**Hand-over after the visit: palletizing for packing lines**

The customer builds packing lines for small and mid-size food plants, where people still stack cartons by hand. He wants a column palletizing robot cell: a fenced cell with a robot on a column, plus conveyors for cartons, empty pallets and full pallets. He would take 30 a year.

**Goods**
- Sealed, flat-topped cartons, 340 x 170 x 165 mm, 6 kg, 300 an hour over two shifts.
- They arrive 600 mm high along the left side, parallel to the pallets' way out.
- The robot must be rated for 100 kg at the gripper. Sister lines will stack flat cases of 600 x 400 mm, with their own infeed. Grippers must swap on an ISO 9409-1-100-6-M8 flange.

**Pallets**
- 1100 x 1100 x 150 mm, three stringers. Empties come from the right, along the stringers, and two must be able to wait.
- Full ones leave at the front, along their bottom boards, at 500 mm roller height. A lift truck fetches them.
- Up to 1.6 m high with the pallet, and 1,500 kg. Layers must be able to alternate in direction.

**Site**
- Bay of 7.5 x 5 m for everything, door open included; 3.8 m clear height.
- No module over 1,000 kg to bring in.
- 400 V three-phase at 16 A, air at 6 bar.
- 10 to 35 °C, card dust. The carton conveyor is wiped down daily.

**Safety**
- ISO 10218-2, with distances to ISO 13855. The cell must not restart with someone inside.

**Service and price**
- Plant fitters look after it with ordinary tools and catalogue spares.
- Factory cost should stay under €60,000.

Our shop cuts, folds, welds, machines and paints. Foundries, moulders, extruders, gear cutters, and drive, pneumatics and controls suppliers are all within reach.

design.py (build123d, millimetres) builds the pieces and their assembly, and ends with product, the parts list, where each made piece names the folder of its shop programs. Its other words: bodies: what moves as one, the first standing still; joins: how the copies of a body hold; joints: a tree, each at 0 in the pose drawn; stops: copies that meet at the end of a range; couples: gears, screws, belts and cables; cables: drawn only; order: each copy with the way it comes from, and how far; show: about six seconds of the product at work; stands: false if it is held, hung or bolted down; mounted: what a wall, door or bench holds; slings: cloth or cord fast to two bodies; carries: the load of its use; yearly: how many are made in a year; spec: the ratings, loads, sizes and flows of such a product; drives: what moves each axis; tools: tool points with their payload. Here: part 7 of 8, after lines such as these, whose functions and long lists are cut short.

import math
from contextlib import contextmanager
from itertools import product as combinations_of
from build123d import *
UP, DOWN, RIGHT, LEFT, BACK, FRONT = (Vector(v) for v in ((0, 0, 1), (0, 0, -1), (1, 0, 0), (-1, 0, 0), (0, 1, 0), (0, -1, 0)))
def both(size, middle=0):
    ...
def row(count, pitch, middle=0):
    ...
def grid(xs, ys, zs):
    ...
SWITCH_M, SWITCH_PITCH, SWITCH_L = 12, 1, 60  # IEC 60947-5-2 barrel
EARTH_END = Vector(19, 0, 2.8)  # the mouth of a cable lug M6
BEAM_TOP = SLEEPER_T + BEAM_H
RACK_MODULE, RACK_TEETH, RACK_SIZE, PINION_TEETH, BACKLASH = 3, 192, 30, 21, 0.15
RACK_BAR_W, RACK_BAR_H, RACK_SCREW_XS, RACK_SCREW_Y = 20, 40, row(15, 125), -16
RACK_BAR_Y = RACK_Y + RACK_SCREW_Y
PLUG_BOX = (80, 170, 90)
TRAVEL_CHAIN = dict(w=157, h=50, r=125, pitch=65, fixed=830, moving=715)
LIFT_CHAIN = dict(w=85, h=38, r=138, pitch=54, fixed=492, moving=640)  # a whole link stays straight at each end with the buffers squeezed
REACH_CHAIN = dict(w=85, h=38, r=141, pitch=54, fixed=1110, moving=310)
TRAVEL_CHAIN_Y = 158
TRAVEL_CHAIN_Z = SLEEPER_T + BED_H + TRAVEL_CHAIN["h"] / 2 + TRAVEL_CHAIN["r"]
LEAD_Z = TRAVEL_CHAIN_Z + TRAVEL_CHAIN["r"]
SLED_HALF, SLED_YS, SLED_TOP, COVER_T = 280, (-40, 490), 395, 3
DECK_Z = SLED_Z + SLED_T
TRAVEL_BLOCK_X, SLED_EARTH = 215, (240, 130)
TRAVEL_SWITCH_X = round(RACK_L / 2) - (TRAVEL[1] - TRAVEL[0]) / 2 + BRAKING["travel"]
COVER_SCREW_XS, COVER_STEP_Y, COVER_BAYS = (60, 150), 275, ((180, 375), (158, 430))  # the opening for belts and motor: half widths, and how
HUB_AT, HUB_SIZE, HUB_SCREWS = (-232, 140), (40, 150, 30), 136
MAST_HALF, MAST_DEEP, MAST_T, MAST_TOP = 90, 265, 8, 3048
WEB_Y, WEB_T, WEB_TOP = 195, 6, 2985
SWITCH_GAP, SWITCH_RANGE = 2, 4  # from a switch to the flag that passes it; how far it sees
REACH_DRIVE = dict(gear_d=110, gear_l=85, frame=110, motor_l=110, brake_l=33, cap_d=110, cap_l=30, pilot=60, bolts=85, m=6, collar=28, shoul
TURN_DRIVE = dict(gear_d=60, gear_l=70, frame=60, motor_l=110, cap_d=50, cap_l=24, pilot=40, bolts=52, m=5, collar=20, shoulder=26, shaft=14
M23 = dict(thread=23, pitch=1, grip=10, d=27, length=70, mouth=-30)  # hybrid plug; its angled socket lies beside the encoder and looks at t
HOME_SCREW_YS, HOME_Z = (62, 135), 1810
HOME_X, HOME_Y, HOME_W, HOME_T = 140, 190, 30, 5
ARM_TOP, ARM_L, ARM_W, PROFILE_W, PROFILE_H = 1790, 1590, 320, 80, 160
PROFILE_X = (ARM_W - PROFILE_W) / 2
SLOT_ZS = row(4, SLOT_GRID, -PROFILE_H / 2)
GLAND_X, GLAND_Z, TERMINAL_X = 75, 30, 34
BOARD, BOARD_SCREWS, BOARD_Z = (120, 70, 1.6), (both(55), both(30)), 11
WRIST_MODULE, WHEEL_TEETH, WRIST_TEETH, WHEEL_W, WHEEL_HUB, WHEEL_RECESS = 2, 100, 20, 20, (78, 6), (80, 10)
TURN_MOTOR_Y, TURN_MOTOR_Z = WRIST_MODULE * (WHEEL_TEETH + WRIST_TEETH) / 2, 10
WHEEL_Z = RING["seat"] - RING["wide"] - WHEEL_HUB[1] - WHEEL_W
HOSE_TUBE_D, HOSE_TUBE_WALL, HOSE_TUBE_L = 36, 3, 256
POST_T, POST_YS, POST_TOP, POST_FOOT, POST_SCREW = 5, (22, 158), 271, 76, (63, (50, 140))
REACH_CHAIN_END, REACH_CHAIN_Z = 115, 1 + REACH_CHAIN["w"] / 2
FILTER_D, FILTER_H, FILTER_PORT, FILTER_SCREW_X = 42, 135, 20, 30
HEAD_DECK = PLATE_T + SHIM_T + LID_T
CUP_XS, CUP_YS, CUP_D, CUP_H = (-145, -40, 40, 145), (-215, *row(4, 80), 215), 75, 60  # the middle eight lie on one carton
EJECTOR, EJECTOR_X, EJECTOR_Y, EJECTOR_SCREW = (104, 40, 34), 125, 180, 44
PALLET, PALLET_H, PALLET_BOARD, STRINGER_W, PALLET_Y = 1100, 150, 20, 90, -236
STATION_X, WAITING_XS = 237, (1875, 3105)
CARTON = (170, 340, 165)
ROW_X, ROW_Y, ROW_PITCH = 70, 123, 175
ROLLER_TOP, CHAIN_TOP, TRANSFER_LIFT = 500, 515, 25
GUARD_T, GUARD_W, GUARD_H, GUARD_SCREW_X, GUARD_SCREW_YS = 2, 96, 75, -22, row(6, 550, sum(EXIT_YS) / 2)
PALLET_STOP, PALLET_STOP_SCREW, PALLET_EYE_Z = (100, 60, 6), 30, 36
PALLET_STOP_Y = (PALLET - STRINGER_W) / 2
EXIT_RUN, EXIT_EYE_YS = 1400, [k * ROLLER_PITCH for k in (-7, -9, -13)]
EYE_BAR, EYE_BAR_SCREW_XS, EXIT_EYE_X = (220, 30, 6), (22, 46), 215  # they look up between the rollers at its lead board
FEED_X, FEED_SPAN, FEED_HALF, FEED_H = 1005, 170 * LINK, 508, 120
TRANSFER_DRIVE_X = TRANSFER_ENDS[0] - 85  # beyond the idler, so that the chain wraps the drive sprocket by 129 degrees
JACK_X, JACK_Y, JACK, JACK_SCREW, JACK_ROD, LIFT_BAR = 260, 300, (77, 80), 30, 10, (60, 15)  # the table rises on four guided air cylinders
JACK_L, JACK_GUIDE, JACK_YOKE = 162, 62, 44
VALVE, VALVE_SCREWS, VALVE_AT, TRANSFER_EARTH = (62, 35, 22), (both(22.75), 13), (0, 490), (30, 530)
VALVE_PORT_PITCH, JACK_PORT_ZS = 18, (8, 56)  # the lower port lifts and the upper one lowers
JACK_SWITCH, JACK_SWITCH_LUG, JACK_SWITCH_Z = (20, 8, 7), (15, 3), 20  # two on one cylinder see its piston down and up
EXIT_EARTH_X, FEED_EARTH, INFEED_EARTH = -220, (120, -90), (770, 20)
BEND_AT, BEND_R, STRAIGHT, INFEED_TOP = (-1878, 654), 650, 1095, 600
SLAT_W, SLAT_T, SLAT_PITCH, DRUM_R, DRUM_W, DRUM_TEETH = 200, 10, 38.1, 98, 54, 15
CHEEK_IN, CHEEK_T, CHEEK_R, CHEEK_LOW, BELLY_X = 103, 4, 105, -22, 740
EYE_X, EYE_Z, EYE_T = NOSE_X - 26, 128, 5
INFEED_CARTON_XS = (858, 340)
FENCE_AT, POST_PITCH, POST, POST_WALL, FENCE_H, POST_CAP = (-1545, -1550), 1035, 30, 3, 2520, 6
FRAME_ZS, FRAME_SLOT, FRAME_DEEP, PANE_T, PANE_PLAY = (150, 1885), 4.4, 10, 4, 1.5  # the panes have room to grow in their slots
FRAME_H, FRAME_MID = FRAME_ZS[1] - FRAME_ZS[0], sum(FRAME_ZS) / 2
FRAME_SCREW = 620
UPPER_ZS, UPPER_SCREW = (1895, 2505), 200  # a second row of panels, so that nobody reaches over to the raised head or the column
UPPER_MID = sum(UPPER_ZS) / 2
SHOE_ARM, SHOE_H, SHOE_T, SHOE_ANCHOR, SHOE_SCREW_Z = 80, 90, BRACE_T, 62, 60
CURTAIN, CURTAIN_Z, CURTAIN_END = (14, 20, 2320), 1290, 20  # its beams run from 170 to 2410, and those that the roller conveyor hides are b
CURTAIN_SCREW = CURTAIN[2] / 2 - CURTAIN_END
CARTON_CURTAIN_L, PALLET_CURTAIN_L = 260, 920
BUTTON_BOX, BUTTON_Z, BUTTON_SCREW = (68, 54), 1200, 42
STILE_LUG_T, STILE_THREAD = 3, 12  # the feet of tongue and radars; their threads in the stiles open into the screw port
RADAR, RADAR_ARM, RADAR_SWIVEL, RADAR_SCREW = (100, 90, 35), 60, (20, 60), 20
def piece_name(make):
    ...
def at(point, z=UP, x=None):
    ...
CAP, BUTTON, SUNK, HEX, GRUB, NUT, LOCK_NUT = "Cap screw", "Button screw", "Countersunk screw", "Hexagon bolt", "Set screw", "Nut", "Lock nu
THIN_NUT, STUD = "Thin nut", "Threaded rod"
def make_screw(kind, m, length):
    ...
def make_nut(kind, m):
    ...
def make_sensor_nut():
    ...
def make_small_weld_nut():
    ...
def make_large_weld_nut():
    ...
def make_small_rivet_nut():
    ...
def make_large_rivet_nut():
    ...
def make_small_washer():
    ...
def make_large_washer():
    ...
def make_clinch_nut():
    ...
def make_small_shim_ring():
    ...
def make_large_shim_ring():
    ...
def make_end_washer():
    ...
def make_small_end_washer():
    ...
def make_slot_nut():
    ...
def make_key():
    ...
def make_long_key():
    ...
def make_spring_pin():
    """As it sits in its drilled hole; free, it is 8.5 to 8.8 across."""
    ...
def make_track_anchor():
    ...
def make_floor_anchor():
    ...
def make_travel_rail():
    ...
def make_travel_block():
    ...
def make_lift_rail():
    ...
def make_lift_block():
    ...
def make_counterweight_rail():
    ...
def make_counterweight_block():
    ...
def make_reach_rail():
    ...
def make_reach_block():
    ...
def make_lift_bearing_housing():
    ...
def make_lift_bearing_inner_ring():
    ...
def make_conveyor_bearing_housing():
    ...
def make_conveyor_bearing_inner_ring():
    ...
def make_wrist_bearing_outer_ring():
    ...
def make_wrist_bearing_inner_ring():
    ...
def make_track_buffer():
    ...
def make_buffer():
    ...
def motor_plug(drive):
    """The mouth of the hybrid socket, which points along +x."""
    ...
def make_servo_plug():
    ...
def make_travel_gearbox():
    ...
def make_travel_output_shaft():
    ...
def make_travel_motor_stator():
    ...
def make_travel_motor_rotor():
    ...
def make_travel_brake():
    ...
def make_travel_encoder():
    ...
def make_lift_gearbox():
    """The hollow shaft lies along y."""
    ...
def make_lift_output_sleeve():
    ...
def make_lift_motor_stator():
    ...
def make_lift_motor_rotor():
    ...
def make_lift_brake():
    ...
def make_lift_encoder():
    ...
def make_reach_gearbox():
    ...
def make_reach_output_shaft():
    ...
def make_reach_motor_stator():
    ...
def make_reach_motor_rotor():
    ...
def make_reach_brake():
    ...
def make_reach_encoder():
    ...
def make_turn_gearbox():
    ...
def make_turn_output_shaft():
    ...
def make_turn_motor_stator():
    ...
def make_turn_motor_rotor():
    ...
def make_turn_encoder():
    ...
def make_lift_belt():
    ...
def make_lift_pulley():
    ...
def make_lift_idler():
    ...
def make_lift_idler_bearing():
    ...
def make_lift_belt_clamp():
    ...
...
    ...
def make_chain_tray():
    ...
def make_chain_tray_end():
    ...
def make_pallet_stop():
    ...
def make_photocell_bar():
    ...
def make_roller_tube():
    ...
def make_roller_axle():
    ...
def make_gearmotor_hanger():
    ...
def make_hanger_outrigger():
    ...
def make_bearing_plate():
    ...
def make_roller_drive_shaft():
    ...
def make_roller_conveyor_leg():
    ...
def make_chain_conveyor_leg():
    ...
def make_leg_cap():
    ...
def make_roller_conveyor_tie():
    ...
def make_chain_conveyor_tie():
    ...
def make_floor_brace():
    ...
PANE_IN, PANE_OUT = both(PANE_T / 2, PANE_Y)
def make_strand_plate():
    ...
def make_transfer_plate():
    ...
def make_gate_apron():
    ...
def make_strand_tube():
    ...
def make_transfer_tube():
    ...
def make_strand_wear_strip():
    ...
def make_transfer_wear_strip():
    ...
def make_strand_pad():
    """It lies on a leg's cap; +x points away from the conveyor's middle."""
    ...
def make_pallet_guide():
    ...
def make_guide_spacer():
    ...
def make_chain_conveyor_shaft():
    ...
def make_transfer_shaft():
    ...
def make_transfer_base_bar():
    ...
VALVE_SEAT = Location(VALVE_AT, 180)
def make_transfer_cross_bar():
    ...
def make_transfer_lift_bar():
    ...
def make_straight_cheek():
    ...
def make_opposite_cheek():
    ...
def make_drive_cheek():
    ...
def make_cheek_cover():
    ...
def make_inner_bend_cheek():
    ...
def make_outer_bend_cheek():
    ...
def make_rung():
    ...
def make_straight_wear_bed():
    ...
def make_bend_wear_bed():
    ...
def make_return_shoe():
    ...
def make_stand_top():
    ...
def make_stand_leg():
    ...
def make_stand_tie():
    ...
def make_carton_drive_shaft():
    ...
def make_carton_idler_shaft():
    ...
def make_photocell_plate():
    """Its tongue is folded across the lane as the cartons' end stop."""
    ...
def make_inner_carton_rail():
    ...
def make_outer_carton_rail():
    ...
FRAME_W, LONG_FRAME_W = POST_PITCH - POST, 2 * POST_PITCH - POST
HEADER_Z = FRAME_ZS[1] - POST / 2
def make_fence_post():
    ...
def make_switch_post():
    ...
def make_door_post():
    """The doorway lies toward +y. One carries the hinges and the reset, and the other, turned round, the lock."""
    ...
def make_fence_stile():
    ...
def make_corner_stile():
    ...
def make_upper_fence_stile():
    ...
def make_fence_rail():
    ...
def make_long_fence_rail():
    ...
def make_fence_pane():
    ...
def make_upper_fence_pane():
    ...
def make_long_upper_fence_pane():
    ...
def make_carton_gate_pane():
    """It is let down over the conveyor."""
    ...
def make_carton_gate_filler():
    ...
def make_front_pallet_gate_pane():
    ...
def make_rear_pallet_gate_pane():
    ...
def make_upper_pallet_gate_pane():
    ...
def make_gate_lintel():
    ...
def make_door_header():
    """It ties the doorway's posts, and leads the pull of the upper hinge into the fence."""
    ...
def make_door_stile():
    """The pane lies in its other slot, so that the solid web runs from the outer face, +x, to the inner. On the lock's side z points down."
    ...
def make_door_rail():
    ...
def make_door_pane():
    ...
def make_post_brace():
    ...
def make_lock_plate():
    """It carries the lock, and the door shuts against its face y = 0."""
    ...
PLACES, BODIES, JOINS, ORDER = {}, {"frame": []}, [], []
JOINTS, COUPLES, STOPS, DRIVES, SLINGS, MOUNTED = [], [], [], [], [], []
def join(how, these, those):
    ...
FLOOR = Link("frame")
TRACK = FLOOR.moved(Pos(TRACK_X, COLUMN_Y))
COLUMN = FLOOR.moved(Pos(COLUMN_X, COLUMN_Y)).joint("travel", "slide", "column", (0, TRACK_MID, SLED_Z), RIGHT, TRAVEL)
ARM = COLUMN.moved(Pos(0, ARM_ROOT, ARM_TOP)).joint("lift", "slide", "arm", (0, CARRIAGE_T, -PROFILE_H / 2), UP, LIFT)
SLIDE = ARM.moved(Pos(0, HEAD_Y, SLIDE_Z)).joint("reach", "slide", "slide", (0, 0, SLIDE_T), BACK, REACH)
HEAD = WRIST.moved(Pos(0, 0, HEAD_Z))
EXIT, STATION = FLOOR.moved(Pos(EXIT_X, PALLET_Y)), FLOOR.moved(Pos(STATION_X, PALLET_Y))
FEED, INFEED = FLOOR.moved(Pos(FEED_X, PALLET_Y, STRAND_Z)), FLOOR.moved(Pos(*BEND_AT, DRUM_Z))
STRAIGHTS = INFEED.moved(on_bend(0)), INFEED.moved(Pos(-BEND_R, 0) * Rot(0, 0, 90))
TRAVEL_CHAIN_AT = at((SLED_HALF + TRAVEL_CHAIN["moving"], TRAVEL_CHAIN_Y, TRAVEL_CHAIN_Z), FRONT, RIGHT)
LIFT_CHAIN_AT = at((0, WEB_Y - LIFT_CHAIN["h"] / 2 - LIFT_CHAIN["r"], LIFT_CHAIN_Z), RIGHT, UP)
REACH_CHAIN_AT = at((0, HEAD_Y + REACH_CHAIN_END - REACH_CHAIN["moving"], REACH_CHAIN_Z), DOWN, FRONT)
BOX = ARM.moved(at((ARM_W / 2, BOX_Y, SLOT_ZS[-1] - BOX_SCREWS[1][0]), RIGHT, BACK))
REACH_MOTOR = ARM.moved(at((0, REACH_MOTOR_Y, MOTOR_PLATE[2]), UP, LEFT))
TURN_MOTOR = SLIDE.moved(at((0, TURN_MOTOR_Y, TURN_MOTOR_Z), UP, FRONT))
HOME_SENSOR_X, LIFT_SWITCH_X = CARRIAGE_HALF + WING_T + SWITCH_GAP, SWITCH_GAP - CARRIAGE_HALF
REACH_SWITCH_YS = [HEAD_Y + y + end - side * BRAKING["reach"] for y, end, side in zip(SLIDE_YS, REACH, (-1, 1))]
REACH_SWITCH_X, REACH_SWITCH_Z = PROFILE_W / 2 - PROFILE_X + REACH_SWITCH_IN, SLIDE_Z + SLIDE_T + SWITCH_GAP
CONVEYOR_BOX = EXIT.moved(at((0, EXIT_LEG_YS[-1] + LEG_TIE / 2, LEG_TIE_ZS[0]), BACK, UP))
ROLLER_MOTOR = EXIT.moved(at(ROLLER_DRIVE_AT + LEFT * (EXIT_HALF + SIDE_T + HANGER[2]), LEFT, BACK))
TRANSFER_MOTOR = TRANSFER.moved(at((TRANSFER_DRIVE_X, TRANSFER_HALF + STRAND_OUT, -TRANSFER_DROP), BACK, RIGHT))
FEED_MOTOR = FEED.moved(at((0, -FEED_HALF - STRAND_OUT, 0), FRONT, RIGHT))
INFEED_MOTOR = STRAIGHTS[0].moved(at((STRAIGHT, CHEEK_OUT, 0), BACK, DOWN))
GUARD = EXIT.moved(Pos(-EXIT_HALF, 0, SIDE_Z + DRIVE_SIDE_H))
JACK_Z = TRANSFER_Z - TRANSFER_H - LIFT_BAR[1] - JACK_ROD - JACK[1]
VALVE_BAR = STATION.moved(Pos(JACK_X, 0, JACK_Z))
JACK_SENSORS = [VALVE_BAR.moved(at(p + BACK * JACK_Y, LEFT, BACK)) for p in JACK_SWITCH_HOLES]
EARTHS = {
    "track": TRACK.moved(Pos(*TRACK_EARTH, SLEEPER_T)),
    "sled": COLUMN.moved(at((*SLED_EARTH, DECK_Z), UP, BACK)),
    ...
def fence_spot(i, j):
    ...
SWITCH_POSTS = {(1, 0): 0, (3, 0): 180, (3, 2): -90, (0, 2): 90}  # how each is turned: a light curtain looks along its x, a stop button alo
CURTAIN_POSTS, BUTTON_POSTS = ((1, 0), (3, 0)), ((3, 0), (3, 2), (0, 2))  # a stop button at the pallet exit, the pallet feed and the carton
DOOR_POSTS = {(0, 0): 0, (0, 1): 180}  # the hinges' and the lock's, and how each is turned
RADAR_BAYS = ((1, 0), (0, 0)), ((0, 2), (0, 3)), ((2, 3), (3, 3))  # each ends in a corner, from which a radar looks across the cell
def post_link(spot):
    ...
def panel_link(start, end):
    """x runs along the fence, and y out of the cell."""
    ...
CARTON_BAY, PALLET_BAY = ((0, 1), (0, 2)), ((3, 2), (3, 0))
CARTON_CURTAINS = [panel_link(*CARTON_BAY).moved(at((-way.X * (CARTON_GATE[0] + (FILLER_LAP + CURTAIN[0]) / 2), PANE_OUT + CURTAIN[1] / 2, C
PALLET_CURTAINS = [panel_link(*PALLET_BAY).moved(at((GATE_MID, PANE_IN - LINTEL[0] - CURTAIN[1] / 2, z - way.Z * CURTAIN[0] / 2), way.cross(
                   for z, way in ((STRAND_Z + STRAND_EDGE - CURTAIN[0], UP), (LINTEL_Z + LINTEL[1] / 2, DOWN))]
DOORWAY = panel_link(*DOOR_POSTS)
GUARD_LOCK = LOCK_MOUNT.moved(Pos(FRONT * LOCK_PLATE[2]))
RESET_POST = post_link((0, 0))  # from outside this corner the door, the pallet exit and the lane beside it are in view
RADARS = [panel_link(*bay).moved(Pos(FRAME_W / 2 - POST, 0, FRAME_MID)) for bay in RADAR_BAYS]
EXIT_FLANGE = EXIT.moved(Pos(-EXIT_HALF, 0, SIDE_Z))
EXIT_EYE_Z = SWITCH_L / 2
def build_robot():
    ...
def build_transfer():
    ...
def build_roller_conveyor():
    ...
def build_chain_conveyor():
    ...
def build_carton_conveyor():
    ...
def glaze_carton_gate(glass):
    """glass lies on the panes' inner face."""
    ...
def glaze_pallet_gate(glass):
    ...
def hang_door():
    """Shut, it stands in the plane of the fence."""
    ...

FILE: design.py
def build_fence():
    low, high, sill = FRAME_ZS[0] + POST / 2, FRAME_ZS[1] - POST / 2, BACK * PANE_IN

    def raise_post(spot):
        link = post_link(spot)
        MOUNTED.extend(link.put(make_post_shoe) + link.put(make_floor_anchor, grid(0, both(SHOE_ANCHOR), 0)))
        k = corners.index(spot)
        with link.bench(f"fence post {k + 1}", UP, FENCE_H):
            post = link.put(make_switch_post if spot in SWITCH_POSTS else make_door_post if spot in DOOR_POSTS else make_fence_post, UP * SHOE_T)
            link.rivet_nuts(6, [(POST / 2, 0, SHOE_SCREW_Z)], RIGHT, post)
            for neighbour in corners[max(k - 1, 0):k] + corners[k + 1:k + 2]:
                way = (fence_spot(*neighbour) - fence_spot(*spot)).normalized()
                if spot not in DOOR_POSTS or neighbour not in DOOR_POSTS:
                    FLOOR.rivet_nuts(5, [fence_spot(*spot) + way * POST / 2 + UP * z for z in both(FRAME_SCREW, FRAME_MID)], way, post)
                FLOOR.rivet_nuts(5, [fence_spot(*spot) + way * POST / 2 + UP * z for z in both(UPPER_SCREW, UPPER_MID)], way, post)
            if spot in CURTAIN_POSTS:
                link.rivet_nuts(5, grid(POST / 2, 0, both(CURTAIN_SCREW, CURTAIN_Z)), RIGHT, post)
            if spot in BUTTON_POSTS:
                link.rivet_nuts(5, grid(0, POST / 2, both(BUTTON_SCREW, BUTTON_Z)), BACK, post)
            join("press", link.put(make_post_cap, at(UP * (FENCE_H - POST_CAP), DOWN)), post)
        link.screws(BUTTON, 6, 16, [(POST / 2 + 4, 0, SHOE_SCREW_Z)], RIGHT)

    def stile(link, width, way, piece=make_fence_stile, middle=FRAME_MID):
        link.put(piece, at((way.X * (width - POST) / 2, 0, middle), way.cross(BACK), way), way)

    def rails(link, width, piece, zs=(low, high)):
        names = []
        for z, way in zip(zs, (DOWN, UP)):
            names += link.put(piece, at(UP * z, way.cross(BACK), way), way, 20)
            link.screws(BUTTON, 6, 45, grid(both((width - POST) / 2), 0, z + way.Z * POST / 2), way)
        return names

    corners = [(1, 0), (0, 0), (0, 1), (0, 2), (0, 3), (1, 3), (2, 3), (3, 3), (3, 2), (3, 0)]
    gates = {CARTON_BAY: glaze_carton_gate, PALLET_BAY: glaze_pallet_gate}
    raise_post(corners[0])
    for k, (start, end) in enumerate(zip(corners, corners[1:]), 1):
        panel, width = panel_link(start, end), (fence_spot(*end) - fence_spot(*start)).length - POST
        make_rail = make_fence_rail if width == FRAME_W else make_long_fence_rail
        if (start, end) == tuple(DOOR_POSTS):
            panel.put(make_door_header, at(UP * HEADER_Z, LEFT, UP), RIGHT)
            panel.screws(CAP, 6, 16, [(-width / 2 - POST_WALL, 0, HEADER_Z)], LEFT, then=[LEFT * POST])
            raise_post(end)
            panel.screws(CAP, 6, 16, [(width / 2 + POST_WALL, 0, HEADER_Z)], RIGHT, then=[RIGHT * POST])
            continue
        if (start, end) in gates:  # built round the conveyor that passes through it
            panel.put(make_fence_stile, at((POST / 2 - width / 2, 0, FRAME_MID), DOWN, LEFT), BACK)
            gates[start, end](panel.moved(Pos(sill)))
            stile(panel, width, RIGHT)
            rails(panel, width, make_rail)
        else:
            with panel.bench(f"fence panel {k}", UP, FENCE_H):
                sheet = panel.put(make_fence_pane, sill)
                stile(panel, width, LEFT)
                stile(panel, width, RIGHT, make_corner_stile if (start, end) in RADAR_BAYS else make_fence_stile)
                join("rests", sheet, rails(panel, width, make_rail)[:1])  # it stands in the lower rail's slot, and floats in the other three
        raise_post(end)
        for way in (LEFT, RIGHT):
            panel.screws(BUTTON, 5, 40, grid(way.X * (width / 2 - POST), 0, both(FRAME_SCREW, FRAME_MID)), -way, singly=True, then=[FRONT * 60, UP * FENCE_H])
    for k, (start, end) in enumerate(zip(corners, corners[1:]), 1):  # the upper row, also over the door
        panel, width, make_rail, make_sheet = panel_link(start, end), FRAME_W, make_fence_rail, make_upper_fence_pane
        if (start, end) == PALLET_BAY:
            width, make_rail, make_sheet = LONG_FRAME_W, make_long_fence_rail, make_long_upper_fence_pane
        with panel.bench(f"upper fence panel {k}", UP, FENCE_H):
            sheet = panel.put(make_sheet, sill)
            for way in (LEFT, RIGHT):
                stile(panel, width, way, make_upper_fence_stile, UPPER_MID)
            join("rests", sheet, rails(panel, width, make_rail, (UPPER_ZS[0] + POST / 2, UPPER_ZS[1] - POST / 2))[:1])
        for way in (LEFT, RIGHT):
            panel.screws(BUTTON, 5, 40, grid(way.X * (width / 2 - POST), 0, both(UPPER_SCREW, UPPER_MID)), -way, singly=True, then=[FRONT * 60, UP * FENCE_H])
    for spot in CURTAIN_POSTS:
        post_link(spot).put(make_light_curtain, (POST / 2, 0, CURTAIN_Z), UP, ROLLER_TOP)
        post_link(spot).screws(CAP, 5, 25, grid(POST / 2 + CURTAIN[0], 0, both(CURTAIN_SCREW, CURTAIN_Z)), RIGHT, then=[BACK * 100, LEFT * 200, UP * FENCE_H])
    for spot in BUTTON_POSTS:
        station = post_link(spot).moved(at((0, POST / 2, BUTTON_Z), BACK, UP))
        station.step(station.add(make_stop_button_box) + station.add(make_stop_button))
        station.screws(BUTTON, 5, 16, grid(both(BUTTON_SCREW), 0, 4), UP, then=[UP * 100])
    hang_door()
    station = RESET_POST.moved(at((0, -POST / 2, BUTTON_Z), FRONT, UP))
    station.rivet_nuts(5, grid(both(BUTTON_SCREW), 0, 0), UP, ["Door post-1"])
    station.step(station.add(make_reset_box) + station.add(make_entry_button, RESET_SEATS[0]) + station.add(make_reset_button, RESET_SEATS[1]))
    station.screws(BUTTON, 5, 16, grid(both(BUTTON_SCREW), 0, 4), UP, then=[UP * 100])
    for radar in RADARS:
        radar.put(make_presence_radar, way=LEFT + FRONT, travel=100)
        radar.put(make_safety_screw, [at(p, LEFT) for p in grid(-STILE_LUG_T, 0, both(RADAR_SCREW))], LEFT, 150, singly=True, then=[FRONT * 60, UP * FENCE_H])


def load_cell(carton_chain):
    load = FLOOR.joint("pallet", "slide", "pallet", (STATION_X, PALLET_Y, ROLLER_TOP), FRONT, (0, EXIT_RUN), loose=True)  # the rollers carry it out by friction
    station = load.put(make_pallet, (STATION_X, PALLET_Y, ROLLER_TOP))
    FLOOR.put(make_pallet, grid(WAITING_XS, PALLET_Y, CHAIN_TOP), RIGHT, FEED_SPAN)
    join("rests", load.put(make_carton, grid(row(4, ROW_PITCH, ROW_X), ROW_Y, ROLLER_TOP + PALLET_H)), station)
    join("rests", STRAIGHTS[0].put(make_carton, [at((x, 0, DRUM_R + SLAT_T), UP, BACK) for x in INFEED_CARTON_XS], travel=2, singly=True, then=[LEFT * 200, UP * 400]), carton_chain)
    HEAD.put(make_carton, DOWN * (CUP_H + CARTON[2]), DOWN)


def copies(make):
    part = make()
    return [place * part for place in PLACES[piece_name(make)]]


def screws(kind, m, length):
    screw = make_screw(kind, m, length)
    return [place * screw for place in PLACES[f"{kind} M{m}x{length}"]]


def nuts(kind, m):
    nut = make_nut(kind, m)
    return [place * nut for place in PLACES[f"{kind} M{m}"]]


build_robot()
build_transfer()
build_roller_conveyor()
build_chain_conveyor()
CARTON_CHAIN = build_carton_conveyor()
build_fence()
load_cell(CARTON_CHAIN)


# ======================================================================== Cables and hoses

CABLES = []
SERVO_LEAD, SIGNAL_LEAD, EARTH_LEAD, HOSE = "#6a6a6a plastic", "#8a8a8a plastic", "#8a9a3a plastic", "light grey plastic"


def cable(d, finish, *points):
    CABLES.append({"d": d, "finish": finish, "through": list(points)})


def earth_lead(frame, *points):
    """6 mm2, to the lug on this frame."""
    cable(4.5, EARTH_LEAD, *points, EARTHS[frame].via(EARTH_END + RIGHT * 15, LEFT), EARTHS[frame].via(EARTH_END, LEFT))


def through_chain(size, fixed, moving, lane):
    """From the fixed end to the moving end; lane counts across the chain."""
    r, moving = size["r"], fixed.on(moving)
    return [fixed.via((-size["fixed"], -r, lane), RIGHT), fixed.via((0, -r, lane), RIGHT), moving.via((r, 0, lane), BACK),
            moving.via((0, r, lane), LEFT), moving.via((-size["moving"], r, lane), LEFT)]


def along_track(y):
    """From the connector box to the sled, where it comes in at this y."""
    start = TRACK.via((PLUG_BOX[0] / 2, y, TRAVEL_CHAIN_Z - TRAVEL_CHAIN["r"]), RIGHT)
    return [start, *through_chain(TRAVEL_CHAIN, COLUMN.moved(TRAVEL_CHAIN_AT).on("frame"), "column", TRAVEL_CHAIN_Y - y)]


def into_mast(x, y, way=LEFT, bend=55):
    return [COLUMN.via((x - way.X * bend, y, LEAD_Z), way), COLUMN.via((x, y, LEAD_Z + bend), UP)]


def up_mast(x):
    return [COLUMN.via((x, WEB_Y - LIFT_CHAIN["h"] / 2, 2 * SLED_TOP), UP), *through_chain(LIFT_CHAIN, COLUMN.moved(LIFT_CHAIN_AT), "arm", x)]


def along_arm(z):
    return through_chain(REACH_CHAIN, ARM.moved(REACH_CHAIN_AT), "slide", REACH_CHAIN_Z - z)


def hub_port(k, way=DOWN):
    return COLUMN.via((HUB_AT[0], HUB_AT[1] + HUB_PORT_YS[k], DECK_Z + HUB_SIZE[2]), way)


def gland(k, outward):
    """Between a terminal on the board and the outside of gland k."""
    seat, way = GLAND_SEATS[k]
    run = way if outward else -way
    points = [BOX.via((math.copysign(TERMINAL_X, seat.X), way.Y * BOARD_SCREWS[1][1], BOARD_Z + 14), run), BOX.via(seat - way * 12, run), BOX.via(seat + way * 22, run)]
    return points if outward else points[::-1]


def wire_robot():
    column, arm, slide, head = COLUMN.via, ARM.via, SLIDE.via, HEAD.via
    plug_end = PLUG_Y + M23["grip"] - M23["length"]
    for (x, y), z in zip(((PLUG_X, 211), (30, 225)), PLUG_ZS):  # travel and lift servos
        cable(13, SERVO_LEAD, *along_track(y), *into_mast(x, y, bend=45), column((PLUG_X, 214, z - 48), UP), column((PLUG_X, MAST_DEEP - 3, z), BACK), column((PLUG_X, plug_end, z), BACK))
    cable(11, SERVO_LEAD, *along_track(92), *into_mast(-27, 92), *up_mast(-27), arm((-27, -25, 215), DOWN), arm((-85, -20, 150), LEFT), arm((-135, -60, 128), FRONT),
          REACH_MOTOR.via(motor_plug(REACH_DRIVE), LEFT))
    cable(11, SERVO_LEAD, *along_track(108), *into_mast(-9, 108), *up_mast(-9), arm((-9, -25, 120), DOWN), arm((70, -30, 52), RIGHT), arm((141, -110, 24), FRONT), *along_arm(24),
          slide((-105, 155, 226), RIGHT), slide((-72, 118, 224), FRONT), slide((-72, 72, 222), FRONT), slide((-36, 37, 212), RIGHT), TURN_MOTOR.via(motor_plug(TURN_DRIVE), LEFT))

    port_z, tube_top, manifold = POST_TOP + FILTER_PORT, WHEEL_Z + WHEEL_RECESS[1] + HOSE_TUBE_L, HEAD_DECK + 30
    cable(10, HOSE, *along_track(124), *into_mast(9, 124), *up_mast(9), arm((9, -25, 140), DOWN), arm((80, -30, 70), RIGHT), arm((141, -110, 44), FRONT), *along_arm(44),
          slide((-138, 160, 256), BACK), slide((-70, 205, 280), RIGHT), slide((0, TURN_MOTOR_Y + FILTER_D / 2, port_z), FRONT))
    cable(10, HOSE, slide((0, TURN_MOTOR_Y - FILTER_D / 2, port_z), FRONT), slide((0, 50, port_z), FRONT), slide((0, 5, tube_top + 15), DOWN), slide((0, 5, tube_top), DOWN), head((0, 5, manifold), DOWN))

    hub_x, bus_y = HUB_AT[0], HUB_AT[1] + HUB_PORT_YS[3]
    cable(8, SIGNAL_LEAD, *along_track(TRAVEL_CHAIN_Y), column((hub_x + 70, TRAVEL_CHAIN_Y, LEAD_Z), LEFT), hub_port(4))
    cable(8, SIGNAL_LEAD, hub_port(3, UP), column((hub_x + 70, bus_y, LEAD_Z), RIGHT), *into_mast(27, bus_y, RIGHT), *up_mast(27), arm((27, -25, 190), DOWN), arm((110, -28, 125), RIGHT),
          *gland(0, outward=False))
    cable(7, SIGNAL_LEAD, *gland(1, outward=True), arm((172, -150, 112), (-1, 1, 0)), arm((146, -122, 90), DOWN), arm((141, -160, 64), FRONT), *along_arm(64),
          slide((-112, 146, 282), RIGHT), slide((-82, 115, 282), FRONT), slide((-82, 35, 282), FRONT), slide((-40, -6, 282), RIGHT), slide((0, -6, tube_top + 10), DOWN), head((0, -6, manifold), DOWN))
    for way, (d, finish, z) in combinations_of((FRONT, BACK), ((8, HOSE, HEAD_DECK + 23), (5, SIGNAL_LEAD, HEAD_DECK + 13))):  # ejectors
        cable(d, finish, head(way * 25 + UP * z, way), head(way * 75 + UP * z, way), head((60, way.Y * 118, z), RIGHT), head((EJECTOR_X, way.Y * (EJECTOR_Y - EJECTOR[1] / 2), z), way))

    lane = COVER_STEP_Y
    for k, z, y in zip((5, 6), LIFT_SWITCH_ZS, both(8, DUCT_MID)):  # lift switches
        cable(5, SIGNAL_LEAD, column((LIFT_SWITCH_X + SWITCH_L, DUCT_MID, z), RIGHT), column((-16, y, z - 40), DOWN), column((-16, y, LIFT_SWITCH_ZS[0] - 80), DOWN),
              column((-55, y, LEAD_Z + 25), DOWN), column((-MAST_HALF, y, LEAD_Z), LEFT), hub_port(k))
    tail_z = BEAM_TOP + RACK_BAR_H + RACK_SIZE + SWITCH_GAP + SWITCH_L
    cable(5, SIGNAL_LEAD, column((-TRAVEL_SWITCH_X, RACK_BAR_Y, tail_z), UP), column((-250, 200, 300), FRONT), hub_port(2))  # travel switches
    cable(5, SIGNAL_LEAD, column((TRAVEL_SWITCH_X, RACK_BAR_Y, tail_z), UP), column((160, lane, 280), LEFT), column((-165, lane, 280), LEFT), column((-195, 235, 280), FRONT),
          column((-205, 140, 280), FRONT), hub_port(1))
    cable(5, SIGNAL_LEAD, column((HOME_SENSOR_X + SWITCH_L, HOME_Y, HOME_Z), RIGHT), column((192, HOME_Y, HOME_Z - 20), DOWN), column((192, HOME_Y, 700), DOWN),  # home switch
          column((172, lane + 6, SLED_TOP + 40), DOWN), column((172, lane + 6, 330), DOWN), column((135, lane, 290), LEFT), column((-160, lane, 290), LEFT), column((-188, 235, 290), FRONT),
          column((-198, 125, 290), FRONT), hub_port(0))
    tip, root = REACH_SWITCH_YS  # reach switches; the far one's lead lies in a slot of the beam
    slot_x, slot_z, top = PROFILE_W / 2 - PROFILE_X - 7, SLOT_ZS[1], REACH_SWITCH_Z + SWITCH_L
    cable(5, SIGNAL_LEAD, *gland(2, outward=True), arm((140, -35, -185), LEFT), arm((20, -35, -185), LEFT), arm((-20, -35, -145), UP), arm((-40, -90, slot_z), FRONT),
          arm((REACH_SWITCH_X, root + 30, slot_z), FRONT), arm((REACH_SWITCH_X, root, top), DOWN))
    cable(5, SIGNAL_LEAD, *gland(3, outward=True), arm((185, -100, -200), BACK), arm((140, -48, -200), LEFT), arm((0, -48, -200), LEFT), arm((-55, -48, -145), UP), arm((-66, -95, slot_z), FRONT),
          arm((slot_x, -190, slot_z), FRONT), arm((slot_x, tip + 130, slot_z), FRONT), arm((REACH_SWITCH_X, tip + 30, slot_z), FRONT), arm((REACH_SWITCH_X, tip, top), DOWN))

    earth_lead("track", TRACK.via((PLUG_BOX[0] / 2, 84, 70), RIGHT), TRACK.via((80, 80, 70), RIGHT), TRACK.via((105, 75, 46), DOWN))
    earth_lead("sled", *along_track(195), column((SLED_EARTH[0], 195, 290), DOWN))
    earth_lead("arm", *along_track(172), *into_mast(36, 172), *up_mast(36), arm((36, -25, 260), DOWN), arm((115, 15, 170), DOWN))

def wire_conveyors():
    floor, eye_x, stop_y = FLOOR.via, BEND_AT[0] + EYE_X, PALLET_Y + PALLET_STOP_Y

    def from_box(way, deep, high):
        side = BACK * way.X
        return CONVEYOR_BOX.via(side * PLUG_BOX[1] / 2 + Vector(high, 0, deep), side)

    cable(10, SERVO_LEAD, from_box(LEFT, 30, 25), floor((-620, 525, 205), LEFT), floor((-700, 525, 295), UP), ROLLER_MOTOR.via(WORM_LEAD, DOWN))
    cable(10, SERVO_LEAD, from_box(LEFT, 50, 10), floor((-620, 545, 190), LEFT), floor((-733, 430, 250), FRONT), INFEED_MOTOR.via(WORM_LEAD, DOWN))
    lead_x = STATION_X + TRANSFER_DRIVE_X + WORM_LEAD.X
    cable(10, SERVO_LEAD, from_box(LEFT, 70, 25), floor((lead_x, 580, 275), UP), floor((lead_x, 510, 340), FRONT), TRANSFER_MOTOR.via(WORM_LEAD, DOWN))
    cable(10, SERVO_LEAD, from_box(RIGHT, 50, 10), floor((800, 545, 6), RIGHT), floor((940, 400, 6), FRONT), floor((940, -400, 6), FRONT), floor((1155, -900, 300), FRONT), floor((1155, -975, 360), UP),
          FEED_MOTOR.via(WORM_LEAD, DOWN))
    cable(5, SIGNAL_LEAD, from_box(LEFT, 30, -10), floor((-470, 525, 170), LEFT), floor((-530, 440, 170), FRONT), floor((-530, stop_y, 260), UP), floor((-530, stop_y, 510), UP),
          floor((-490, stop_y, 551), RIGHT), GUARD.via((PALLET_STOP_X - 1 - SWITCH_L, PALLET_STOP_Y, GUARD_T + PALLET_EYE_Z), RIGHT))
    cable(5, SIGNAL_LEAD, from_box(LEFT, 50, -10), floor((-700, 560, 3), LEFT), floor((-800, 440, 3), FRONT), floor((-800, 310, 150), UP), floor((eye_x, 310, 540), UP),
          STRAIGHTS[0].via((EYE_X, CHEEK_IN + SWITCH_L, EYE_Z), FRONT))
    for k, y in enumerate(EXIT_EYE_YS):
        x = -310 - 8 * k
        cable(5, SIGNAL_LEAD, from_box(LEFT, 20 + 8 * k, -30), floor((x + 110, 530 + 8 * k, 3), LEFT), floor((x, 420, 3), FRONT), floor((x, PALLET_Y + y + 150, 3), FRONT),
              EXIT_FLANGE.via((EXIT_EYE_X, y, -180), UP), EXIT_FLANGE.via((EXIT_EYE_X, y, EXIT_EYE_Z - SWITCH_L), UP))

    def to_left(k):
        """Along the floor to the carton gate, in lane k."""
        return [from_box(LEFT, 82, 10 - 12 * k), floor((-500, 600 + 10 * k, 4), LEFT), floor((-1300, 600 + 10 * k, 4), LEFT)]

    def to_right(k):
        return [from_box(RIGHT, 82, 20 - 12 * k), floor((900, 590 + 10 * k, 4), RIGHT), floor((1350, 590 + 10 * k, 4), RIGHT)]

    def along_gate(k, y):
        return [*to_right(k), floor((1465, 460, 4 + 8 * k), FRONT), floor((1475 + 10 * k, 330, 4), FRONT), floor((1475 + 10 * k, y, 4), FRONT)]

    leads = [*along_gate(3, -1380), floor((1460, -1540, 4), FRONT)], [*to_right(4), floor((1540, 630, 4), RIGHT)], [*to_left(2), floor((-1520, 620, 4), LEFT)]
    for spot, lead in zip(BUTTON_POSTS, leads):  # stop buttons
        cable(7, SIGNAL_LEAD, *lead, post_link(spot).via((0, 60, 150), UP), post_link(spot).via((0, 22, 320), UP), post_link(spot).via((0, 22, BUTTON_Z - 150), UP), post_link(spot).via((0, 35, BUTTON_Z - BUTTON_BOX[0] / 2), UP))
    curtain_end = Vector((POST + CURTAIN[0]) / 2, 0, CURTAIN_Z - CURTAIN[2] / 2 + 3 * CURTAIN_END)
    leads = [from_box(LEFT, 50, -28), floor((-420, 575, 3), LEFT), floor((-530, 440, 3), FRONT), floor((-500, -1300, 3), FRONT)], along_gate(2, -1300)
    for spot, lead, inward in zip(CURTAIN_POSTS, leads, (BACK, FRONT)):  # light curtains
        cable(5, SIGNAL_LEAD, *lead, post_link(spot).via(curtain_end + inward * CURTAIN[1] / 2, -inward))
    for k, bar in enumerate(CARTON_CURTAINS):
        x, y, z = bar.point((CURTAIN[0] / 2, 0, -CARTON_CURTAIN_L / 2))
        cable(5, SIGNAL_LEAD, *to_left(k), floor((-1400 - 10 * k, 480, 4), FRONT), floor((-1400 - 10 * k, y + 100, 4), FRONT), floor((-1490, y, 4), LEFT), floor((x - 10, y, 110), UP), floor((x, y, z), UP))
    for k, bar in enumerate(PALLET_CURTAINS):
        x, y, z = bar.point((CURTAIN[0] / 2, -CURTAIN[1] / 2, 0))
        end = y + PALLET_CURTAIN_L / 2 - 3 * CURTAIN_END
        riser = (end, 420)[k]  # between the strands, and behind the pallet guide
        over = [floor((x - 30, riser - 40, z), FRONT), floor((x - 30, end + 30, z), FRONT)] if k else []
        cable(5, SIGNAL_LEAD, *to_right(k), floor((1465, 500, 4 + 8 * k), FRONT), floor((x - 30, riser, 150), UP), floor((x - 30, riser, z - 40), UP), *over, floor((x, end, z), RIGHT))

    def to_door_corner(k):
        """Along the roller conveyor and the foot of the front panel, clear of the doorway."""
        x, y = -545 - 10 * k, -1525 + 10 * k
        return [from_box(LEFT, 60 + 10 * k, -28), floor((-430, 583 + 8 * k, 4), LEFT), floor((x, 440, 4), FRONT), floor((x, -1330, 4), FRONT), floor((-720, y, 4), LEFT), floor((-1300, y, 4), LEFT)]

    cable(7, SIGNAL_LEAD, *to_left(3), floor((-1420, 480, 4), FRONT), floor((-1420, -300, 4), FRONT), floor((-1480, -460, 130), UP), floor((-1523, -515, 320), UP), floor((-1523, -515, 620), UP),  # guard lock
          GUARD_LOCK.via(LOCK_LEAD, UP))
    cable(7, SIGNAL_LEAD, *to_door_corner(0), RESET_POST.via((110, -60, 4), LEFT), RESET_POST.via((20, -60, 150), UP), RESET_POST.via((0, -22, 320), UP),  # reset and entry buttons
          RESET_POST.via((0, -22, BUTTON_Z - 150), UP), RESET_POST.via((0, -35, BUTTON_Z - BUTTON_BOX[0] / 2), UP))
    leads = (to_door_corner(1),
             [from_box(LEFT, 82, 22), floor((-500, 642, 4), LEFT), floor((-1370, 642, 4), LEFT), floor((-1480, 760, 4), BACK), floor((-1480, 1350, 4), BACK)],
             [from_box(RIGHT, 82, 30), floor((900, 642, 4), RIGHT), floor((1380, 642, 4), RIGHT), floor((1495, 760, 4), BACK), floor((1495, 1350, 4), BACK)])
    for radar, lead in zip(RADARS, leads):
        cable(6, SIGNAL_LEAD, *lead, radar.via((0, -40, 150 - FRAME_MID), UP), radar.via((10, -20, 320 - FRAME_MID), UP), radar.via((10, -20, -220), UP), radar.moved(RADAR_HEAD).via(DOWN * RADAR[1] / 2, UP))
    valve = VALVE_BAR.moved(VALVE_SEAT)  # a lifting and a lowering line from the valve, with a tee at each throttle of the transfer's cylinders
    cable(8, HOSE, from_box(RIGHT, 30, -25), VALVE_BAR.via((-VALVE_SUPPLY.X, 660, VALVE_SUPPLY.Z), FRONT), valve.via(VALVE_SUPPLY, BACK))
    cable(6, SIGNAL_LEAD, from_box(RIGHT, 16, -28), VALVE_BAR.via((-120, 660, VALVE_LEAD.Z), FRONT), VALVE_BAR.via((-120, VALVE_AT[1] + 10, VALVE_LEAD.Z), FRONT), valve.via(VALVE_LEAD, LEFT))
    for outlet, z in zip(VALVE_OUTLETS, JACK_PORT_ZS):
        cable(8, HOSE, valve.via(outlet, BACK), VALVE_BAR.via((0, JACK_Y + JACK_L / 2, z), FRONT))
        jacks = [Vector(x * JACK_X, y * JACK_Y, JACK_Z + z) for x, y in ((1, 1), (1, -1), (-1, -1), (-1, 1))]
        for a, b in zip(jacks, jacks[1:]):
            way = (b - a).normalized()
            half = (JACK_L if way.Y else JACK[0]) / 2
            cable(8, HOSE, STATION.via(a + way * half, way), STATION.via(b - way * half, way))
    for k, sensor in enumerate(JACK_SENSORS):
        x, tail = 340 + 12 * k, Vector(JACK_SWITCH_LUG[0] + JACK_SWITCH[0] / 2, 0, JACK_SWITCH[2] / 2)
        cable(4, SIGNAL_LEAD, from_box(RIGHT, 16, 16 + 12 * k), floor((x, 480, 222 + 12 * k), FRONT), floor((x, 430, 222 + 12 * k), FRONT), floor((x, 260, 150 + 12 * k), FRONT), sensor.via(tail, LEFT))

    strand_x, cheek_x = FEED_X + FEED_EARTH[0], BEND_AT[0] + INFEED_EARTH[0]
    earth_lead("rollers", from_box(LEFT, 16, 20))
    earth_lead("transfer", from_box(RIGHT, 44, -28), VALVE_BAR.via((TRANSFER_EARTH[0], 660, 8), FRONT))
    earth_lead("strands", from_box(RIGHT, 58, -12), floor((950, 556, 3), RIGHT), floor((strand_x, 400, 3), FRONT), floor((strand_x, 305, 150), UP))
    earth_lead("cartons", from_box(LEFT, 70, -8), floor((-850, 565, 3), LEFT), floor((cheek_x, 330, 3), FRONT), floor((cheek_x, 120, 200), UP))


wire_robot()
wire_conveyors()


if __name__ == "__main__":
    assembly = Compound(children=[
        *copies(make_sleeper),  # Sleeper
        *copies(make_rack_beam),  # Rack beam
        *copies(make_rack_seat),  # Rack seat
        *copies(make_track_beam),  # Track beam
        *copies(make_rail_pad),  # Rail pad
        *copies(make_track_end_plate),  # Track end plate
        *copies(make_end_stop),  # End stop
        *copies(make_track_anchor),  # Track anchor
        *copies(make_rack),  # Rack
        *copies(make_chain_bed),  # Chain bed
        *copies(make_small_rivet_nut),  # Small rivet nut
        *copies(make_connector_box),  # Connector box
        *copies(make_earth_lug),  # Earth lug
        *copies(make_travel_block),  # Travel block
        *copies(make_travel_rail),  # Travel rail
        *copies(make_track_buffer),  # Track buffer
        *copies(make_sled_plate),  # Sled plate
        *copies(make_idler_fork),  # Idler fork
        *copies(make_travel_motor_plate),  # Travel motor plate
        *copies(make_travel_gearbox),  # Travel gearbox
        *copies(make_travel_motor_stator),  # Travel motor stator
        *copies(make_travel_output_shaft),  # Travel output shaft
        *copies(make_travel_motor_rotor),  # Travel motor rotor
        *copies(make_travel_brake),  # Travel brake
        *copies(make_travel_encoder),  # Travel encoder
        *copies(make_travel_pinion),  # Travel pinion
        *copies(make_end_washer),  # End washer
        *copies(make_proximity_sensor),  # Proximity sensor
        *copies(make_sensor_nut),  # Sensor nut
        *copies(make_foot_plate),  # Foot plate
        *copies(make_mast_side),  # Mast side
        *copies(make_mast_web),  # Mast web
        *copies(make_mast_back),  # Mast back
        *copies(make_rail_bar),  # Rail bar
        *copies(make_datum_strip),  # Datum strip
        *copies(make_crown_plate),  # Crown plate
        *copies(make_gusset),  # Gusset
        *copies(make_lift_stop_block),  # Lift stop block
        *copies(make_spring_pin),  # Spring pin
        *copies(make_long_grommet_strip),  # Long grommet strip
        *copies(make_short_grommet_strip),  # Short grommet strip
        *copies(make_mast_grommet),  # Mast grommet
        *copies(make_counterweight_block),  # Counterweight block
        *copies(make_counterweight_rail),  # Counterweight rail
        *copies(make_lift_block),  # Lift block
        *copies(make_lift_rail),  # Lift rail
        *copies(make_buffer),  # Buffer
        *copies(make_sensor_hub),  # Sensor hub
        *copies(make_lift_shaft),  # Lift shaft
        *copies(make_long_key),  # Long key
        *copies(make_lift_gearbox),  # Lift gearbox
        *copies(make_lift_motor_stator),  # Lift motor stator
        *copies(make_lift_output_sleeve),  # Lift output sleeve
        *copies(make_lift_motor_rotor),  # Lift motor rotor
        *copies(make_lift_brake),  # Lift brake
        *copies(make_lift_encoder),  # Lift encoder
        *copies(make_lift_bearing_housing),  # Lift bearing housing
        *copies(make_lift_bearing_inner_ring),  # Lift bearing inner ring
        *copies(make_servo_plug),  # Servo plug
        *copies(make_lift_pulley),  # Lift pulley
        *copies(make_idler_axle),  # Idler axle
        *copies(make_lift_idler),  # Lift idler
        *copies(make_lift_idler_bearing),  # Lift idler bearing
        *copies(make_arm_beam),  # Arm beam
        *copies(make_slot_nut),  # Slot nut
        *copies(make_reach_switch_bracket),  # Reach switch bracket
        *copies(make_slot_bar),  # Slot bar
        *copies(make_carriage_plate),  # Carriage plate
        *copies(make_arm_end_piece),  # Arm end piece
        *copies(make_idler_yoke),  # Idler yoke
        *copies(make_reach_idler),  # Reach idler
        *copies(make_reach_idler_bearing),  # Reach idler bearing
        *copies(make_corner_angle),  # Corner angle
        *copies(make_reach_block),  # Reach block
        *copies(make_reach_rail),  # Reach rail
        *copies(make_reach_stop_angle),  # Reach stop angle
        *copies(make_small_washer),  # Small washer
        *copies(make_slide_plate),  # Slide plate
        *copies(make_chain_post),  # Chain post
        *copies(make_carriage_wing),  # Carriage wing
        *copies(make_belt_lug),  # Belt lug
        *copies(make_striker_plate),  # Striker plate
        *copies(make_lift_belt),  # Lift belt
        *copies(make_lift_belt_clamp),  # Lift belt clamp
        *copies(make_counterweight_front_plate),  # Counterweight front plate
        *copies(make_counterweight_plate),  # Counterweight plate
        *copies(make_counterweight_spacer),  # Counterweight spacer
        *copies(make_belt_back_plate),  # Belt back plate
        *copies(make_counterweight_sleeve),  # Counterweight sleeve
        *copies(make_counterweight_back_plate),  # Counterweight back plate
        *copies(make_reach_motor_plate),  # Reach motor plate
        *copies(make_reach_gearbox),  # Reach gearbox
        *copies(make_reach_motor_stator),  # Reach motor stator
        *copies(make_reach_output_shaft),  # Reach output shaft
        *copies(make_reach_motor_rotor),  # Reach motor rotor
        *copies(make_reach_brake),  # Reach brake
        *copies(make_reach_encoder),  # Reach encoder
        *copies(make_reach_pulley),  # Reach pulley
        *copies(make_tension_lug),  # Tension lug
        *copies(make_reach_belt),  # Reach belt
        *copies(make_turn_gearbox),  # Turn gearbox
        *copies(make_turn_motor_stator),  # Turn motor stator
        *copies(make_turn_output_shaft),  # Turn output shaft
        *copies(make_turn_motor_rotor),  # Turn motor rotor
        *copies(make_turn_encoder),  # Turn encoder
        *copies(make_wrist_pinion),  # Wrist pinion
        *copies(make_small_end_washer),  # Small end washer
        *copies(make_wrist_bearing_outer_ring),  # Wrist bearing outer ring
        *copies(make_wrist_bearing_inner_ring),  # Wrist bearing inner ring
        *copies(make_wrist_wheel),  # Wrist wheel
        *copies(make_hose_tube),  # Hose tube
        *copies(make_tool_flange),  # Tool flange
        *copies(make_slide_post),  # Slide post
        *copies(make_reach_belt_clamp),  # Reach belt clamp
        *copies(make_air_filter),  # Air filter
        *copies(make_head_bridge),  # Head bridge
        *copies(make_head_spigot),  # Head spigot
        *copies(make_dowel_pin),  # Dowel pin
        *copies(make_vacuum_plate),  # Vacuum plate
        *copies(make_vacuum_gasket),  # Vacuum gasket
        *copies(make_small_shim_ring),  # Small shim ring
        *copies(make_large_shim_ring),  # Large shim ring
        *copies(make_vacuum_lid),  # Vacuum lid
        *copies(make_head_distributor),  # Head distributor
        *copies(make_ejector),  # Ejector
        *copies(make_head_skirt),  # Head skirt
        *copies(make_rim_spacer),  # Rim spacer
        *copies(make_head_rim),  # Head rim
        *copies(make_cup_fitting),  # Cup fitting
        *copies(make_suction_cup),  # Suction cup
        *copies(make_chain_anchor),  # Chain anchor
        *copies(make_reach_cable_chain),  # Reach cable chain
        *copies(make_lift_cable_chain),  # Lift cable chain
        *copies(make_junction_box),  # Junction box
        *copies(make_distribution_board),  # Distribution board
        *copies(make_cable_gland),  # Cable gland
        *copies(make_junction_box_lid),  # Junction box lid
        *copies(make_left_sled_cover),  # Left sled cover
        *copies(make_left_cover_end),  # Left cover end
        *copies(make_hood_cleat),  # Hood cleat
        *copies(make_right_sled_cover),  # Right sled cover
        *copies(make_right_cover_end),  # Right cover end
        *copies(make_chain_shelf),  # Chain shelf
        *copies(make_travel_cable_chain),  # Travel cable chain
        *copies(make_hood_back_trim),  # Hood back trim
        *copies(make_back_hood_panel),  # Back hood panel
        *copies(make_clinch_nut),  # Clinch nut
        *copies(make_service_hatch),  # Service hatch
        *copies(make_hood_side_trim),  # Hood side trim
        *copies(make_left_hood_panel),  # Left hood panel
        *copies(make_hood_post),  # Hood post
        *copies(make_trim_cap),  # Trim cap
        *copies(make_right_hood_panel),  # Right hood panel
        *copies(make_home_sensor_bracket),  # Home sensor bracket
        *copies(make_hood_front_trim),  # Hood front trim
        *copies(make_hood_cap),  # Hood cap
        *copies(make_hood_collar),  # Hood collar
        *copies(make_transfer_base_bar),  # Transfer base bar
        *copies(make_transfer_cross_bar),  # Transfer cross bar
        *copies(make_foot_base),  # Foot base
        *copies(make_foot_stud),  # Foot stud
        *copies(make_floor_anchor),  # Floor anchor
        *copies(make_transfer_cylinder),  # Transfer cylinder
        *copies(make_transfer_piston),  # Transfer piston
        *copies(make_transfer_valve),  # Transfer valve
        *copies(make_cylinder_sensor),  # Cylinder sensor
        *copies(make_transfer_tube),  # Transfer tube
        *copies(make_transfer_plate),  # Transfer plate
        *copies(make_large_weld_nut),  # Large weld nut
        *copies(make_small_weld_nut),  # Small weld nut
        *copies(make_transfer_lift_bar),  # Transfer lift bar
        *copies(make_transfer_wear_strip),  # Transfer wear strip
        *copies(make_transfer_shaft),  # Transfer shaft
        *copies(make_conveyor_bearing_housing),  # Conveyor bearing housing
        *copies(make_conveyor_bearing_inner_ring),  # Conveyor bearing inner ring
        *copies(make_key),  # Key
        *copies(make_drive_sprocket),  # Drive sprocket
        *copies(make_large_washer),  # Large washer
        *copies(make_conveyor_gearmotor),  # Conveyor gearmotor
        *copies(make_worm_wheel_sleeve),  # Worm wheel sleeve
        *copies(make_chain_adjuster),  # Chain adjuster
        *copies(make_idler_sprocket),  # Idler sprocket
        *copies(make_end_idler_bearing),  # End idler bearing
        *copies(make_adjuster_cap),  # Adjuster cap
        *copies(make_idler_sprocket_bearing),  # Idler sprocket bearing
        *copies(make_transfer_chain),  # Transfer chain
        *copies(make_roller_conveyor_leg),  # Roller conveyor leg
        *copies(make_roller_conveyor_tie),  # Roller conveyor tie
        *copies(make_leg_cap),  # Leg cap
        *copies(make_leg_insert),  # Leg insert
        *copies(make_conveyor_drive_side),  # Conveyor drive side
        *copies(make_conveyor_plain_side),  # Conveyor plain side
        *copies(make_photocell_bar),  # Photocell bar
        *copies(make_photocell),  # Photocell
        *copies(make_large_rivet_nut),  # Large rivet nut
        *copies(make_floor_brace),  # Floor brace
        *copies(make_gearmotor_hanger),  # Gearmotor hanger
        *copies(make_hanger_outrigger),  # Hanger outrigger
        *copies(make_bearing_plate),  # Bearing plate
        *copies(make_roller_drive_sprocket),  # Roller drive sprocket
        *copies(make_roller_drive_shaft),  # Roller drive shaft
        *copies(make_roller_tube),  # Roller tube
        *copies(make_roller_drive_head),  # Roller drive head
        *copies(make_drive_head_outer_ring),  # Drive head outer ring
        *copies(make_drive_head_bearing),  # Drive head bearing
        *copies(make_roller_end_cap),  # Roller end cap
        *copies(make_end_cap_bearing),  # End cap bearing
        *copies(make_roller_axle),  # Roller axle
        *copies(make_roller_chain),  # Roller chain
        *copies(make_chain_guard),  # Chain guard
        *copies(make_chain_tray),  # Chain tray
        *copies(make_chain_tray_end),  # Chain tray end
        *copies(make_pallet_stop),  # Pallet stop
        *copies(make_chain_conveyor_leg),  # Chain conveyor leg
        *copies(make_chain_conveyor_tie),  # Chain conveyor tie
        *copies(make_strand_tube),  # Strand tube
        *copies(make_strand_plate),  # Strand plate
        *copies(make_strand_pad),  # Strand pad
        *copies(make_strand_wear_strip),  # Strand wear strip
        *copies(make_chain_conveyor_shaft),  # Chain conveyor shaft
        *copies(make_pallet_chain),  # Pallet chain
        *copies(make_guide_spacer),  # Guide spacer
        *copies(make_pallet_guide),  # Pallet guide
        *copies(make_gate_apron),  # Gate apron
        *copies(make_inner_bend_cheek),  # Inner bend cheek
        *copies(make_outer_bend_cheek),  # Outer bend cheek
        *copies(make_rung),  # Rung
        *copies(make_drive_cheek),  # Drive cheek
        *copies(make_straight_cheek),  # Straight cheek
        *copies(make_opposite_cheek),  # Opposite cheek
        *copies(make_photocell_plate),  # Photocell plate
        *copies(make_stand_top),  # Stand top
        *copies(make_stand_leg),  # Stand leg
        *copies(make_stand_tie),  # Stand tie
        *copies(make_stand_insert),  # Stand insert
        *copies(make_return_shoe),  # Return shoe
        *copies(make_bend_wear_bed),  # Bend wear bed
        *copies(make_straight_wear_bed),  # Straight wear bed
        *copies(make_carton_drive_shaft),  # Carton drive shaft
        *copies(make_carton_chain_wheel),  # Carton chain wheel
        *copies(make_carton_idler_shaft),  # Carton idler shaft
        *copies(make_carton_chain),  # Carton chain
        *copies(make_cheek_cover),  # Cheek cover
        *copies(make_guide_clip),  # Guide clip
        *copies(make_guide_pin),  # Guide pin
        *copies(make_guide_bracket),  # Guide bracket
        *copies(make_inner_carton_rail),  # Inner carton rail
        *copies(make_outer_carton_rail),  # Outer carton rail
        *copies(make_guide_clip_jaw),  # Guide clip jaw
        *copies(make_post_shoe),  # Post shoe
        *copies(make_switch_post),  # Switch post
        *copies(make_post_cap),  # Post cap
        *copies(make_fence_pane),  # Fence pane
        *copies(make_fence_stile),  # Fence stile
        *copies(make_fence_rail),  # Fence rail
        *copies(make_fence_post),  # Fence post
        *copies(make_carton_gate_pane),  # Carton gate pane
        *copies(make_carton_gate_filler),  # Carton gate filler
        *copies(make_carton_gate_curtain),  # Carton gate curtain
        *copies(make_rear_pallet_gate_pane),  # Rear pallet gate pane
        *copies(make_front_pallet_gate_pane),  # Front pallet gate pane
        *copies(make_upper_pallet_gate_pane),  # Upper pallet gate pane
        *copies(make_gate_lintel),  # Gate lintel
        *copies(make_pallet_gate_curtain),  # Pallet gate curtain
        *copies(make_long_fence_rail),  # Long fence rail
        *copies(make_upper_fence_pane),  # Upper fence pane
        *copies(make_long_upper_fence_pane),  # Long upper fence pane
        *copies(make_upper_fence_stile),  # Upper fence stile
        *copies(make_light_curtain),  # Light curtain
        *copies(make_stop_button_box),  # Stop button box
        *copies(make_stop_button),  # Stop button
        *copies(make_corner_stile),  # Corner stile
        *copies(make_door_post),  # Door post
        *copies(make_door_header),  # Door header
        *copies(make_door_pane),  # Door pane
        *copies(make_door_stile),  # Door stile
        *copies(make_door_rail),  # Door rail
        *copies(make_fixed_hinge_leaf),  # Fixed hinge leaf
        *copies(make_moving_hinge_leaf),  # Moving hinge leaf
        *copies(make_door_handle),  # Door handle
        *copies(make_lock_tongue),  # Lock tongue
        *copies(make_safety_screw),  # Safety screw
        *copies(make_lock_plate),  # Lock plate
        *copies(make_guard_lock),  # Guard lock
        *copies(make_post_brace),  # Post brace
        *copies(make_reset_box),  # Reset box
        *copies(make_entry_button),  # Entry button
        *copies(make_reset_button),  # Reset button
        *copies(make_presence_radar),  # Presence radar
        *copies(make_pallet),  # Pallet
        *copies(make_carton),  # Carton
        *screws(CAP, 3, 8),  # Cap screw M3x8
        *screws(CAP, 4, 16),  # Cap screw M4x16
        *screws(CAP, 4, 30),  # Cap screw M4x30
        *screws(CAP, 5, 20),  # Cap screw M5x20
        *screws(CAP, 5, 25),  # Cap screw M5x25
        *screws(CAP, 5, 30),  # Cap screw M5x30
        *screws(CAP, 5, 55),  # Cap screw M5x55
        *screws(CAP, 6, 16),  # Cap screw M6x16
        *screws(CAP, 6, 20),  # Cap screw M6x20
        *screws(CAP, 6, 40),  # Cap screw M6x40
        *screws(CAP, 6, 90),  # Cap screw M6x90
        *screws(CAP, 8, 12),  # Cap screw M8x12
        *screws(CAP, 8, 14),  # Cap screw M8x14
        *screws(CAP, 8, 16),  # Cap screw M8x16
        *screws(CAP, 8, 20),  # Cap screw M8x20
        *screws(CAP, 8, 25),  # Cap screw M8x25
        *screws(CAP, 8, 30),  # Cap screw M8x30
        *screws(CAP, 8, 35),  # Cap screw M8x35
        *screws(CAP, 8, 40),  # Cap screw M8x40
        *screws(CAP, 8, 80),  # Cap screw M8x80
        *screws(CAP, 8, 110),  # Cap screw M8x110
        *screws(CAP, 8, 140),  # Cap screw M8x140
        *screws(CAP, 10, 30),  # Cap screw M10x30
        *screws(CAP, 10, 55),  # Cap screw M10x55
        *screws(CAP, 12, 16),  # Cap screw M12x16
        *screws(CAP, 16, 40),  # Cap screw M16x40
        *screws(BUTTON, 4, 6),  # Button screw M4x6
        *screws(BUTTON, 5, 6),  # Button screw M5x6
        *screws(BUTTON, 5, 8),  # Button screw M5x8
        *screws(BUTTON, 5, 10),  # Button screw M5x10
        *screws(BUTTON, 5, 12),  # Button screw M5x12

        *screws(BUTTON, 5, 16),  # Button screw M5x16
        *screws(BUTTON, 5, 20),  # Button screw M5x20
        *screws(BUTTON, 5, 30),  # Button screw M5x30
        *screws(BUTTON, 5, 35),  # Button screw M5x35
        *screws(BUTTON, 5, 40),  # Button screw M5x40
        *screws(BUTTON, 6, 8),  # Button screw M6x8
        *screws(BUTTON, 6, 10),  # Button screw M6x10
        *screws(BUTTON, 6, 12),  # Button screw M6x12
        *screws(BUTTON, 6, 16),  # Button screw M6x16
        *screws(BUTTON, 6, 20),  # Button screw M6x20
        *screws(BUTTON, 6, 25),  # Button screw M6x25
        *screws(BUTTON, 6, 40),  # Button screw M6x40
        *screws(BUTTON, 6, 45),  # Button screw M6x45
        *screws(BUTTON, 8, 20),  # Button screw M8x20
        *screws(BUTTON, 8, 30),  # Button screw M8x30
        *screws(BUTTON, 8, 40),  # Button screw M8x40
        *screws(BUTTON, 10, 20),  # Button screw M10x20
        *screws(BUTTON, 10, 30),  # Button screw M10x30
        *screws(BUTTON, 10, 35),  # Button screw M10x35
        *screws(BUTTON, 10, 60),  # Button screw M10x60
        *screws(BUTTON, 10, 65),  # Button screw M10x65
        *screws(SUNK, 5, 20),  # Countersunk screw M5x20
        *screws(SUNK, 5, 30),  # Countersunk screw M5x30
        *screws(SUNK, 6, 20),  # Countersunk screw M6x20
        *screws(SUNK, 6, 40),  # Countersunk screw M6x40
        *screws(SUNK, 6, 50),  # Countersunk screw M6x50
        *screws(SUNK, 8, 20),  # Countersunk screw M8x20
        *screws(SUNK, 10, 25),  # Countersunk screw M10x25
        *screws(HEX, 16, 30),  # Hexagon bolt M16x30
        *screws(GRUB, 6, 8),  # Set screw M6x8
        *screws(STUD, 10, 150),  # Threaded rod M10x150
        *nuts(THIN_NUT, 10),  # Thin nut M10
        *nuts(LOCK_NUT, 5),  # Lock nut M5
        *nuts(LOCK_NUT, 6),  # Lock nut M6
        *nuts(LOCK_NUT, 8),  # Lock nut M8
        *nuts(LOCK_NUT, 10),  # Lock nut M10
    ])
